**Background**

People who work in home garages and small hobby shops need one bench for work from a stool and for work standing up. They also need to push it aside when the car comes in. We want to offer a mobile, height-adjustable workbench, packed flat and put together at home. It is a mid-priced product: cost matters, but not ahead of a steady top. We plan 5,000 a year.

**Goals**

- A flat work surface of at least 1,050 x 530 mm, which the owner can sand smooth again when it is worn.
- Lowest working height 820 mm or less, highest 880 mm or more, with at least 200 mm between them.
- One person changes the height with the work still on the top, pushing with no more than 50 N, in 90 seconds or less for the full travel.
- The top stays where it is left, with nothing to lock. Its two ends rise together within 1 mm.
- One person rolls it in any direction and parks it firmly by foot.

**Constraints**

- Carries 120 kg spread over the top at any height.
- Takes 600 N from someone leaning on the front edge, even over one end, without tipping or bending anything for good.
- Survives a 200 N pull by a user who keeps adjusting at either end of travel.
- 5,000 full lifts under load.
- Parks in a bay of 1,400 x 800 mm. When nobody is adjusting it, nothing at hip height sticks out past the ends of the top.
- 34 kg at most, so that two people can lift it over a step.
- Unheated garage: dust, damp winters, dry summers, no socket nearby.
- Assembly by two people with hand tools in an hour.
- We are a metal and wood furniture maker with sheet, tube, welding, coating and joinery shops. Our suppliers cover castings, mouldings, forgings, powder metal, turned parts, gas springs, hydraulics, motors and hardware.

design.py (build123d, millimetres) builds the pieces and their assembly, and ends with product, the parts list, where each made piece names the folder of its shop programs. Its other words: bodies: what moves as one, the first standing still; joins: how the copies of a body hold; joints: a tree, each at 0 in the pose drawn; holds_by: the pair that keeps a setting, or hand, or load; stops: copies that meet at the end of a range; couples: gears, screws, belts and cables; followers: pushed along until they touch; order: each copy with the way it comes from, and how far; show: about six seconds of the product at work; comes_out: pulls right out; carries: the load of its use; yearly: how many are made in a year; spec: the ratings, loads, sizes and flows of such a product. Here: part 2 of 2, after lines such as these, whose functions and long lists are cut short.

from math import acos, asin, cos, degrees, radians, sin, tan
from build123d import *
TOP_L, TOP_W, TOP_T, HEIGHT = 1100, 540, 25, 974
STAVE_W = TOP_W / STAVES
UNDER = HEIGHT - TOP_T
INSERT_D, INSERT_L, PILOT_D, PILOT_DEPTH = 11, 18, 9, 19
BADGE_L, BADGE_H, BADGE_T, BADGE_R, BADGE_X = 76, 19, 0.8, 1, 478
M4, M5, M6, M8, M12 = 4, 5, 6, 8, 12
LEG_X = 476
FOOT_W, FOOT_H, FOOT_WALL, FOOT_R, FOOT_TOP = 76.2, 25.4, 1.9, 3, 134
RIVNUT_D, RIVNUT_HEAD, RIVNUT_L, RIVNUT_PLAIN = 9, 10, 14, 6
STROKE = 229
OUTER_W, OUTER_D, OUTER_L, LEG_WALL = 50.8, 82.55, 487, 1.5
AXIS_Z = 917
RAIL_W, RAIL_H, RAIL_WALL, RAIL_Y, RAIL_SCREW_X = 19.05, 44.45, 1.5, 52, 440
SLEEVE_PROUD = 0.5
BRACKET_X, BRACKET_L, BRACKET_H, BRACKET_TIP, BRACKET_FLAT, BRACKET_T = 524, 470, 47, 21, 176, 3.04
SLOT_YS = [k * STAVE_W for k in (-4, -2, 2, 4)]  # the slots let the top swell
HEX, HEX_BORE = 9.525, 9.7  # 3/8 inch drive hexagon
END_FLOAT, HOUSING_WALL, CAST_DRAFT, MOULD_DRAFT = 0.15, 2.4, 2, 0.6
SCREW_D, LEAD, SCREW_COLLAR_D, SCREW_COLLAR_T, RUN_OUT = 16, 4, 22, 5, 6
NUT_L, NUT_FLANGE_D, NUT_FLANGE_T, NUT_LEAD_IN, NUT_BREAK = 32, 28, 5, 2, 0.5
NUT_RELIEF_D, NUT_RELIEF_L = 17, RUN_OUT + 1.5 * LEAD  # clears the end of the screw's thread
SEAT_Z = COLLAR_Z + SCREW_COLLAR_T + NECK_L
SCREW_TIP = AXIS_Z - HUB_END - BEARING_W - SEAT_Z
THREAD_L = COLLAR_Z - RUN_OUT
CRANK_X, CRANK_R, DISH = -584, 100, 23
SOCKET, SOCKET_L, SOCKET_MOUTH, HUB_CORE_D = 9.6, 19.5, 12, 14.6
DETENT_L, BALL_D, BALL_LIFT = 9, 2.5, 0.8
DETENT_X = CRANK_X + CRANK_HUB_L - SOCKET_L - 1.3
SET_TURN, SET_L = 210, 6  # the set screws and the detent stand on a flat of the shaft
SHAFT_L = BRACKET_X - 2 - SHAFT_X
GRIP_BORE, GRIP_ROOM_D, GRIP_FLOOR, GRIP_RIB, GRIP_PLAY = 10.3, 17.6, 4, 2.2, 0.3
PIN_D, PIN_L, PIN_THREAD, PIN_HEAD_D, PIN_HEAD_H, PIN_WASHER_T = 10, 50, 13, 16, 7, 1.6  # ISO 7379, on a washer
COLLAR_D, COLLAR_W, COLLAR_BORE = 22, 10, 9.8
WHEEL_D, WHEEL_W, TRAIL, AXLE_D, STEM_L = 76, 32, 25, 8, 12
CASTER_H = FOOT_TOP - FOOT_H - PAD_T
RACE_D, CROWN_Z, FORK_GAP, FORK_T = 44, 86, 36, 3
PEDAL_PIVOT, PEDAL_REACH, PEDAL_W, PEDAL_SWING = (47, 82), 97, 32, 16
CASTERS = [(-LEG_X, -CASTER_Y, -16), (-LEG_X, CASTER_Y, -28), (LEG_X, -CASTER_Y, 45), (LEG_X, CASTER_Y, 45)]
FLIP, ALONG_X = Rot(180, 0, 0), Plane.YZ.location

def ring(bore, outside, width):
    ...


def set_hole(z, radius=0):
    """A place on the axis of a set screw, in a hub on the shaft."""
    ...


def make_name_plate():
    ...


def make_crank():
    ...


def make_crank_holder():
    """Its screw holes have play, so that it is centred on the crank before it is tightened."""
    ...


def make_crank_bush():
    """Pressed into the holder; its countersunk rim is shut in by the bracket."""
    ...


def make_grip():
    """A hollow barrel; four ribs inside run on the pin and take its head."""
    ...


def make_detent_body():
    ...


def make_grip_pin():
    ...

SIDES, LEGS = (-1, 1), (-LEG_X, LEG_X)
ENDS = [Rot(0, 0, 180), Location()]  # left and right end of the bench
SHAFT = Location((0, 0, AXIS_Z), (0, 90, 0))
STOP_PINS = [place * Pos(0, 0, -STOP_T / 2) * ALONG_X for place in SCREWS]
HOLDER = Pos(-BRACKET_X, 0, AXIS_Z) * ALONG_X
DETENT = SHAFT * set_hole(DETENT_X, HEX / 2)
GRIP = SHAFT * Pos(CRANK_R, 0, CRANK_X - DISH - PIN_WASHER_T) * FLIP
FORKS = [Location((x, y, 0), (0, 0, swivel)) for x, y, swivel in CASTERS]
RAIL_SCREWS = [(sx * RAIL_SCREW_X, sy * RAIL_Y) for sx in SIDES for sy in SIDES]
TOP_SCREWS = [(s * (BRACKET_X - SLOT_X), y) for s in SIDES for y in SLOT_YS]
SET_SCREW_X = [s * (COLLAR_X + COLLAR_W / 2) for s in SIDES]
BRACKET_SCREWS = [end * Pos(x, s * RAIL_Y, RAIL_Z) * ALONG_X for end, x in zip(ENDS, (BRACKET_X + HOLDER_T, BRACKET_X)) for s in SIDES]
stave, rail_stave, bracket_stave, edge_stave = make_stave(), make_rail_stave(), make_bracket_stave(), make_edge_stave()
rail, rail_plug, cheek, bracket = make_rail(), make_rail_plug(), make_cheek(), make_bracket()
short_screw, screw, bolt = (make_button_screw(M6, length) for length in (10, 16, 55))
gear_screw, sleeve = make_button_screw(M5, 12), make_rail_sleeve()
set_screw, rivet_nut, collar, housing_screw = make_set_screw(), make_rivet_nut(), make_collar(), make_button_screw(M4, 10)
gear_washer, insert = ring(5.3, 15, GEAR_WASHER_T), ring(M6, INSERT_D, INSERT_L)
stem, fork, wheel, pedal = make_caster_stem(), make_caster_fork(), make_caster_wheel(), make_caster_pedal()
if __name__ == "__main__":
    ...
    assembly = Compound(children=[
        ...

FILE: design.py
        DETENT * make_detent_body(),  # Detent body-1
        DETENT * Pos(0, 0, BALL_LIFT - BALL_D / 2) * Sphere(BALL_D / 2),  # Detent ball-1
        *[SHAFT * Pos(0, 0, x - COLLAR_W / 2) * collar for x in SET_SCREW_X],  # Collar

        *[SHAFT * set_hole(x, HEX / 2 + SET_L) * set_screw for x in SET_SCREW_X],  # Set screw
        HOLDER * make_crank_holder(),  # Crank holder-1
        HOLDER * make_crank_bush(),  # Crank bush-1
        SHAFT * Pos(0, 0, CRANK_X) * make_crank(),  # Crank-1
        GRIP * Pos(0, 0, GRIP_PLAY) * make_grip(),  # Grip-1
        GRIP * make_grip_pin(),  # Grip pin-1
        GRIP * FLIP * ring(8.4, 16, PIN_WASHER_T),  # Pin washer-1
        *[end * Pos(-BRACKET_X, 0, UNDER) * ALONG_X * bracket for end in reversed(ENDS)],  # Bracket
        *[place * screw for place in BRACKET_SCREWS],  # Bracket screw
        *[Pos(0, k * STAVE_W, UNDER) * stave for k in (-3, 0, 3)],  # Stave
        *[end * Pos(0, STAVE_W, UNDER) * rail_stave for end in ENDS],  # Rail stave
        *[Pos(0, y, UNDER) * bracket_stave for y in SLOT_YS],  # Bracket stave
        *[end * Pos(0, (TOP_W - STAVE_W) / 2, UNDER) * edge_stave for end in ENDS],  # Edge stave
        Location((BADGE_X, -TOP_W / 2, UNDER + TOP_T / 2), (90, 0, 0)) * make_name_plate(),  # Name plate-1
        *[Pos(x, y, UNDER) * insert for x, y in RAIL_SCREWS + TOP_SCREWS],  # Insert
        *[Pos(x, y, UNDER - RAIL_H - SLEEVE_PROUD) * sleeve for x, y in RAIL_SCREWS],  # Rail sleeve
        *[Pos(x, y, UNDER - RAIL_H - SLEEVE_PROUD) * FLIP * bolt for x, y in RAIL_SCREWS],  # Rail bolt
        *[Pos(x, y, UNDER - BRACKET_T) * FLIP * screw for x, y in TOP_SCREWS],  # Top screw
        *[Pos(x, y, 0) * stem for x, y, _ in CASTERS],  # Caster stem
        *[place * fork for place in FORKS],  # Caster fork
        *[place * Location((TRAIL, 0, WHEEL_D / 2), (90, 0, 0)) * wheel for place in FORKS],  # Caster wheel
        *[place * Pos(PEDAL_PIVOT[0], 0, PEDAL_PIVOT[1]) * pedal for place in FORKS],  # Caster pedal
    ])


def copies(name, *numbers):
    return [f"{name}-{n}" for n in numbers]


def every(name, count):
    return copies(name, *range(1, count + 1))


def made(name, material, finish, **more):
    return {name: {"folder": name.lower().replace(" ", "_"), "material": material, "finish": finish, **more}}


def bought(name, kind, finish="zinc steel", **more):
    return {name: {"bought": kind, "finish": finish, **more}}


def thread(male, d, pitch, start, end):
    return {"male": male, "d": d, "pitch": pitch, "from": start, "to": end}


def put(names, way=None, travel=30, **more):
    return {"put": names.split(", ") if isinstance(names, str) else names, **({"from": way, "travel": travel} if way else {}), **more}


UP, DOWN, LEFT, RIGHT, FRONT, BACK = (0, 0, 1), (0, 0, -1), (-1, 0, 0), (1, 0, 0), (0, -1, 0), (0, 1, 0)
SET_WAY = (SHAFT * set_hole(0)).z_axis.direction
STAVE_ROW = ["Edge stave-1", "Bracket stave-1", "Stave-1", "Bracket stave-2", "Rail stave-1", "Stave-2",
             "Rail stave-2", "Bracket stave-3", "Stave-3", "Bracket stave-4", "Edge stave-2"]
SCREW_PARTS = ["Lead screw", "Bearing inner ring", "Bevel gear", "Gear washer", "Gear screw", "Stop disc", "Stop pin"]
CASTER_PARTS = ["Caster stem", "Caster fork", "Caster wheel", "Caster pedal"]
CASTER = "swivel caster 76 mm with brake, stem M12 x 12, 160 kg"
THRUST_BEARING = "angular contact ball bearing 7001, 12 x 28 x 8"
DETENT_UNIT = "spring plunger with ball, M4 x 9, 18 N"
STEEL, BLACK = "mild steel S235", "#17181a paint"
TURNS = 360 * STROKE / LEAD  # degrees at the crank
RATED_LOAD, FULL_HAND = 1335, 200  # newtons: 136 kg on the top, and a hand that cranks against a stop


def leg_joins(n):
    a, b = 2 * n - 1, 2 * n
    return [  # MIG welds, those of the noses ground flush; the beads aren't drawn
        *[[f"Foot-{n}", other, "weld"] for other in (f"Outer tube-{n}", *copies("Nose cap", a, b), *copies("Caster plate", a, b))],
        [f"Nut tube-{n}", f"Base plate-{n}", "weld"],
        [f"Lift nut-{n}", f"Nut tube-{n}", "press"],
        *[[f"Stop pin-{n}", other, "press"] for other in (f"Lead screw-{n}", f"Stop disc-{n}")],
        *[[f"Shaft bush-{k}", f"Gear housing-{k}", "press"] for k in (a, b)],
        *[[f"Head dowel-{4 * n - k}", half, "press"] for k in range(4) for half in copies("Gear housing", a, b)],
        *[[f"Head plate-{n}", cheek, "weld"] for cheek in copies("Cheek", a, b)],
        ["Crossbar-1", f"Crossbar tab-{n}", "weld"],
        *[[nut, f"Foot-{n}", "crimp"] for nut in copies("Rivet nut", a, b)],  # set blind with a pulling tool
        *[[f"Glide-{4 * n - k}", f"Outer tube-{n}", "snap"] for k in range(4)],
        *[[f"Glide-{4 * n + 8 - k}", f"Inner tube-{n}", "snap"] for k in range(4)],
    ]


def leg_steps(n):
    a, b, inward = 2 * n - 1, 2 * n, (RIGHT, LEFT)[n - 1]
    return [
        {"group": f"stand {n}", "steps": [
            put(f"Foot-{n}"), put(copies("Caster plate", a, b), DOWN), put(copies("Nose cap", a, b), UP),
            put(f"Outer tube-{n}", UP), put(copies("Rivet nut", a, b), inward)]},
        {"group": f"nut tube {n}", "steps": [put(f"Nut tube-{n}"), put(f"Base plate-{n}", DOWN)]},
        {"group": f"left half {n}", "steps": [put(f"Gear housing-{a}"), put(f"Shaft bush-{a}", RIGHT)]},
        {"group": f"right half {n}", "steps": [put(f"Gear housing-{b}"), put(f"Shaft bush-{b}", LEFT), put(f"Shaft gear-{n}", LEFT, 50)]},
        {"group": f"column {n}", "steps": [
            put(f"Lead screw-{n}"), put([f"Bearing inner ring-{n}", f"Bearing outer ring-{n}"], UP), put(f"Bevel gear-{n}", UP),
            put(f"Gear washer-{n}", UP), put(f"Gear screw-{n}", UP), put(f"Lift nut-{n}", DOWN, 60),
            put(f"Stop disc-{n}", DOWN), put(f"Stop pin-{n}", STOP_PINS[n - 1].z_axis.direction), put(f"@nut tube {n}", DOWN, 60),
            put(f"@right half {n}", RIGHT, 50), put(f"@left half {n}", LEFT, 50),
            put(copies("Head dowel", *range(4 * n - 3, 4 * n + 1)), RIGHT, 50), put(f"Inner tube-{n}", DOWN, 820),
            put(f"Housing screw-{a}", FRONT), put(f"Housing screw-{b}", BACK), put(copies("Glide", *range(4 * n + 5, 4 * n + 9)), DOWN, 40)]},
        {"group": f"leg {n}", "steps": [
            put(f"@stand {n}"), put(f"@column {n}", UP, 520),
            *[put(f"Glide-{4 * n - 3 + k}", path=[(0, 0, 40), 40 * Vector(side)]) for k, side in enumerate((RIGHT, BACK, LEFT, FRONT))],
            put(copies("Base screw", a, b), DOWN, 50)]},
    ]


def caster_joints(n):
    place = FORKS[n - 1]
    across = (place * Pos(0, 1, 0)).position - place.position
    return [
        {"name": f"swivel {n}", "type": "hinge", "on": "base", "moves": f"fork {n}", "at": (place * Pos(0, 0, CROWN_Z)).position, "axis": UP},
        {"name": f"wheel {n}", "type": "hinge", "on": f"fork {n}", "moves": f"wheel {n}",
         "at": (place * Pos(TRAIL, 0, WHEEL_D / 2)).position, "axis": across},
        {"name": f"brake {n}", "type": "hinge", "on": f"fork {n}", "moves": f"pedal {n}",
         "at": (place * Pos(PEDAL_PIVOT[0], 0, PEDAL_PIVOT[1])).position, "axis": across, "range": [0, PEDAL_SWING],
         "holds_by": [f"Caster pedal-{n}", f"Caster fork-{n}"]},
    ]


product = {
    "name": "Mobile workbench with hand-crank height adjustment",
    "yearly": 5000,
    "pieces": {
        **made("Stave", "maple", "maple"), **made("Rail stave", "maple", "maple"),
        **made("Bracket stave", "maple", "maple"), **made("Edge stave", "maple", "maple"),
        **made("Name plate", "ABS", "black plastic"),
        **made("Foot", STEEL, BLACK), **made("Nose cap", STEEL, BLACK), **made("Crossbar", STEEL, BLACK),
        **made("Crossbar tab", STEEL, BLACK), **made("Caster plate", STEEL, BLACK), **made("Outer tube", STEEL, BLACK),
        **made("Inner tube", STEEL, BLACK), **made("Rail", STEEL, BLACK), **made("Rail plug", STEEL, BLACK),
        **made("Cheek", STEEL, BLACK), **made("Head plate", STEEL, BLACK),
        **made("Bracket", STEEL, BLACK), **made("Crank holder", STEEL, BLACK),
        **made("Nut tube", STEEL, "zinc steel"), **made("Base plate", STEEL, "zinc steel"), **made("Rail sleeve", STEEL, "zinc steel"),
        **made("Head dowel", "cold-heading steel C10C", "zinc steel"), **made("Stop disc", "sintered steel", "steel"),
        **made("Collar", "sintered steel", "blackened steel"), **made("Crank bush", "acetal (POM)", "black plastic"),
        **made("Glide", "acetal (POM)", "black plastic"), **made("Shaft bush", "acetal (POM)", "white plastic"),
        # The trapezoidal threads are drawn plain at their nominal diameter; the nut's tap cuts its root to 16.5
        **made("Lift nut", "brass C360", "brass", threads=[thread(False, SCREW_D, LEAD, (0, 0, NUT_RELIEF_L), (0, 0, NUT_L))]),
        **made("Lead screw", "bolt steel 23MnB4", "blackened steel", threads=[thread(True, SCREW_D, LEAD, (0, 0, 0), (0, 0, THREAD_L))]),
        **made("Bevel gear", "alloy steel 42CrMo4", "steel"), **made("Shaft gear", "alloy steel 42CrMo4", "steel"),
        **made("Gear housing", "zinc", "zinc"), **made("Sync shaft", "alloy steel 42CrMo4", "zinc steel"),

        **made("Crank", "aluminium A380", BLACK), **made("Grip", "PP", "black plastic"),
        # Every fastening thread takes thread lock, but for those in the wood's inserts; it isn't listed as a join
        **bought("Base screw", "ISO7380 M6x10"), **bought("Bracket screw", "ISO7380 M6x16"),
        **bought("Crossbar screw", "ISO7380 M6x16"), **bought("Housing screw", "ISO7380 M4x10"), **bought("Top screw", "ISO7380 M6x16"),
        **bought("Head bolt", "ISO7380 M6x16"), **bought("Rail bolt", "ISO7380 M6x55"), **bought("Gear screw", "ISO7380 M5x12"),

        **bought("Set screw", "ISO4026 M5x6"), **bought("Stop pin", "ISO 8752 spring pin 5 x 20", "blackened steel", material="spring steel"),
        **bought("Bearing inner ring", THRUST_BEARING, "steel", material="steel"),
        **bought("Bearing outer ring", THRUST_BEARING, "steel", material="steel"),
        **bought("Detent body", DETENT_UNIT, "blackened steel", material="steel", threads=[thread(True, M4, 0.7, (0, 0, 0), (0, 0, -DETENT_L))]),
        **bought("Detent ball", DETENT_UNIT, "steel", material="steel"),
        **bought("Gear washer", "DIN 9021 washer 5.3 x 15 x 1.2", material="steel"),
        **bought("Pin washer", "ISO7089 M8"),
        **bought("Rivet nut", "knurled thin-head rivet nut M6", material="steel",
                 threads=[thread(False, M6, 1, (0, 0, -RIVNUT_PLAIN), (0, 0, -RIVNUT_L))]),
        **bought("Insert", "screw-in insert for wood M6 x 18", material="zinc",
                 threads=[thread(False, M6, 1, (0, 0, 0), (0, 0, INSERT_L)), thread(True, INSERT_D, -2.5, (0, 0, 0), (0, 0, INSERT_L))]),
        **bought("Grip pin", "ISO 7379 shoulder screw 10 x 50, M8", "blackened steel", material="steel",
                 threads=[thread(True, M8, 1.25, (0, 0, 0), (0, 0, -PIN_THREAD))]),
        **bought("Caster stem", CASTER, "blackened steel", material="steel", grams=90,
                 threads=[thread(True, M12, 1.75, (0, 0, CASTER_H), (0, 0, CASTER_H + STEM_L))]),
        **bought("Caster fork", CASTER, BLACK, material="steel", grams=180),
        **bought("Caster wheel", CASTER, "#202022 plastic", material="PP", grams=100),
        **bought("Caster pedal", CASTER, BLACK, material="steel", grams=130),
    },
    "bodies": {
        "base": every("Foot", 2),
        "table": [*STAVE_ROW, "Name plate-1", *every("Insert", 12), *every("Top screw", 8), *every("Rail bolt", 4),
                  *every("Bracket", 2), *every("Bracket screw", 4), *every("Rail", 2), *every("Rail plug", 4), *every("Cheek", 4),
                  *every("Head plate", 2), *every("Head bolt", 16), *every("Inner tube", 2), *copies("Glide", *range(9, 17)),
                  *every("Gear housing", 4), *every("Shaft bush", 4), *every("Head dowel", 8), *every("Housing screw", 4),
                  *every("Bearing outer ring", 2), *every("Rail sleeve", 4), "Crank holder-1", "Crank bush-1"],
        "shaft": ["Sync shaft-1", *every("Collar", 2), *every("Set screw", 2), "Detent body-1"],
        **{f"gear {n}": [f"Shaft gear-{n}"] for n in (1, 2)},
        "ball": ["Detent ball-1"],
        "arm": ["Crank-1", "Grip pin-1", "Pin washer-1"],
        "grip": ["Grip-1"],
        **{f"screw {n}": [f"{name}-{n}" for name in SCREW_PARTS] for n in (1, 2)},
        **{f"{part} {n}": [f"Caster {part}-{n}"] for n in range(1, 5) for part in ("fork", "wheel", "pedal")},
    },
    "joins": [
        *leg_joins(1), *leg_joins(2),
        *[[rail, cheek, "weld"] for rail in every("Rail", 2) for cheek in every("Cheek", 4)],
        *[[f"Rail-{r}", f"Rail plug-{p}", "weld"] for r, p in ((2, 1), (1, 2), (1, 3), (2, 4))],
        *[[a, b, "glue"] for a, b in zip(STAVE_ROW, STAVE_ROW[1:])],
        ["Crank bush-1", "Crank holder-1", "press"],
        ["Name plate-1", "Edge stave-1", "glue"],
    ],
    "joints": [
        {"name": "lift", "type": "slide", "on": "base", "moves": "table", "at": (0, 0, FOOT_TOP + OUTER_L), "axis": UP, "range": [-STROKE, 0]},
        {"name": "crank", "type": "hinge", "on": "table", "moves": "shaft", "at": (-LEG_X, 0, AXIS_Z), "axis": RIGHT, "range": [-TURNS, 0]},
        # The gears turn with the shaft but slide freely along its hexagon, which takes up the legs' spacing
        *[{"name": f"float {n}", "type": "slide", "on": "shaft", "moves": f"gear {n}", "at": (x, 0, AXIS_Z), "axis": RIGHT,
           "range": [-END_FLOAT, END_FLOAT]} for n, x in enumerate(LEGS, 1)],
        {"name": "detent", "type": "slide", "on": "shaft", "moves": "ball", "at": DETENT.position, "axis": SET_WAY, "range": [-BALL_LIFT, 0]},
        {"name": "pull off", "type": "slide", "on": "shaft", "moves": "arm", "at": (DETENT_X, 0, AXIS_Z), "axis": LEFT, "range": [0, 2 * SOCKET_L],
         "comes_out": True, "holds_by": ["Detent ball-1", "Crank-1"]},
        {"name": "grip", "type": "hinge", "on": "arm", "moves": "grip", "at": GRIP.position, "axis": RIGHT},
        *[{"name": f"screw {n}", "type": "hinge", "on": "table", "moves": f"screw {n}", "at": (x, 0, SCREW_TIP + SEAT_Z), "axis": UP}
          for n, x in enumerate(LEGS, 1)],
        *[joint for n in range(1, 5) for joint in caster_joints(n)],
    ],
    "couples": [
        *[{"follows": f"screw {n}", "drive": "crank", "ratio": 1, "between": [f"Bevel gear-{n}", f"Shaft gear-{n}"]} for n in (1, 2)],
        *[{"follows": "lift", "drive": f"screw {n}", "ratio": LEAD / 360, "between": [f"Lift nut-{n}", f"Lead screw-{n}"]} for n in (1, 2)],
    ],
    "followers": [{"joint": "detent", "between": ["Detent ball-1", "Crank-1"], "toward": 1}],
    "stops": [
        *[{"joint": "crank", "at": 0, "between": [f"Stop disc-{n}", f"Lift nut-{n}"]} for n in (1, 2)],
        *[{"joint": "crank", "at": -TURNS, "between": [f"Lead screw-{n}", f"Lift nut-{n}"]} for n in (1, 2)],
    ],
    "order": [
        *leg_steps(1), *leg_steps(2),
        {"group": "crossbar", "steps": [put("Crossbar-1"), put("Crossbar tab-1", LEFT), put("Crossbar tab-2", RIGHT)]},
        {"group": "frame", "steps": [
            put("Rail-1"), put(every("Cheek", 4), BACK), put("Rail-2", BACK), put(every("Head plate", 2), UP),
            put(copies("Rail plug", 1, 2), LEFT), put(copies("Rail plug", 3, 4), RIGHT)]},
        {"group": "holder", "steps": [put("Crank holder-1"), put("Crank bush-1", RIGHT)]},
        {"group": "handle", "steps": [put("Crank-1"), put("Pin washer-1", LEFT), put("Grip-1", LEFT), put("Grip pin-1", LEFT, 110)]},
        # The staves are drilled and lacquered as one panel, after gluing; each lists its own share of that work
        {"group": "top", "steps": [
            put(STAVE_ROW[0]), *[put(name, BACK) for name in STAVE_ROW[1:]], put(every("Insert", 12), DOWN), put("Name plate-1", FRONT)]},
        put("@leg 1"), put("@crossbar", RIGHT), put(copies("Crossbar screw", 1, 2), RIGHT),
        put("@leg 2", UP), put(copies("Crossbar screw", 3, 4), LEFT),
        put("@frame", UP, 100), put(copies("Head bolt", *range(1, 5), *range(9, 13)), LEFT),
        put(copies("Head bolt", *range(5, 9), *range(13, 17)), RIGHT),
        put("Sync shaft-1", LEFT, SHAFT_L), put("Collar-1", LEFT, 90), put("Collar-2", RIGHT, 40), put(every("Set screw", 2), SET_WAY),
        put(["Detent body-1", "Detent ball-1"], SET_WAY),
        put("Bracket-1", LEFT, 90), put("@holder", LEFT, 40), put(copies("Bracket screw", 1, 2), LEFT),
        put("Bracket-2", RIGHT, 50), put(copies("Bracket screw", 3, 4), RIGHT),
        put("@handle", LEFT, 40),
        put("@top", UP), put(every("Top screw", 8), DOWN, 90), put(every("Rail sleeve", 4), DOWN, 70), put(every("Rail bolt", 4), DOWN, 70),
        *[put([f"{part}-{n}" for part in CASTER_PARTS], DOWN) for n in range(1, 5)],
    ],
    "show": [
        {"move": {f"brake {n}": PEDAL_SWING for n in range(1, 5)}, "seconds": 0.6},
        {"move": {"crank": -TURNS}, "seconds": 3, "steady": True},
        {"move": {"crank": 0}, "seconds": 3, "steady": True},
    ],
    "carries": [{"on": STAVE_ROW, "newtons": RATED_LOAD}],
    "spec": {"size": [None, None, HEIGHT], "loads": [{"joint": "crank", "newtons": FULL_HAND}],
             "work": [{"drive": "crank", "by": "hand", "out": "lift", "travel": STROKE, "newtons": RATED_LOAD}]},
}
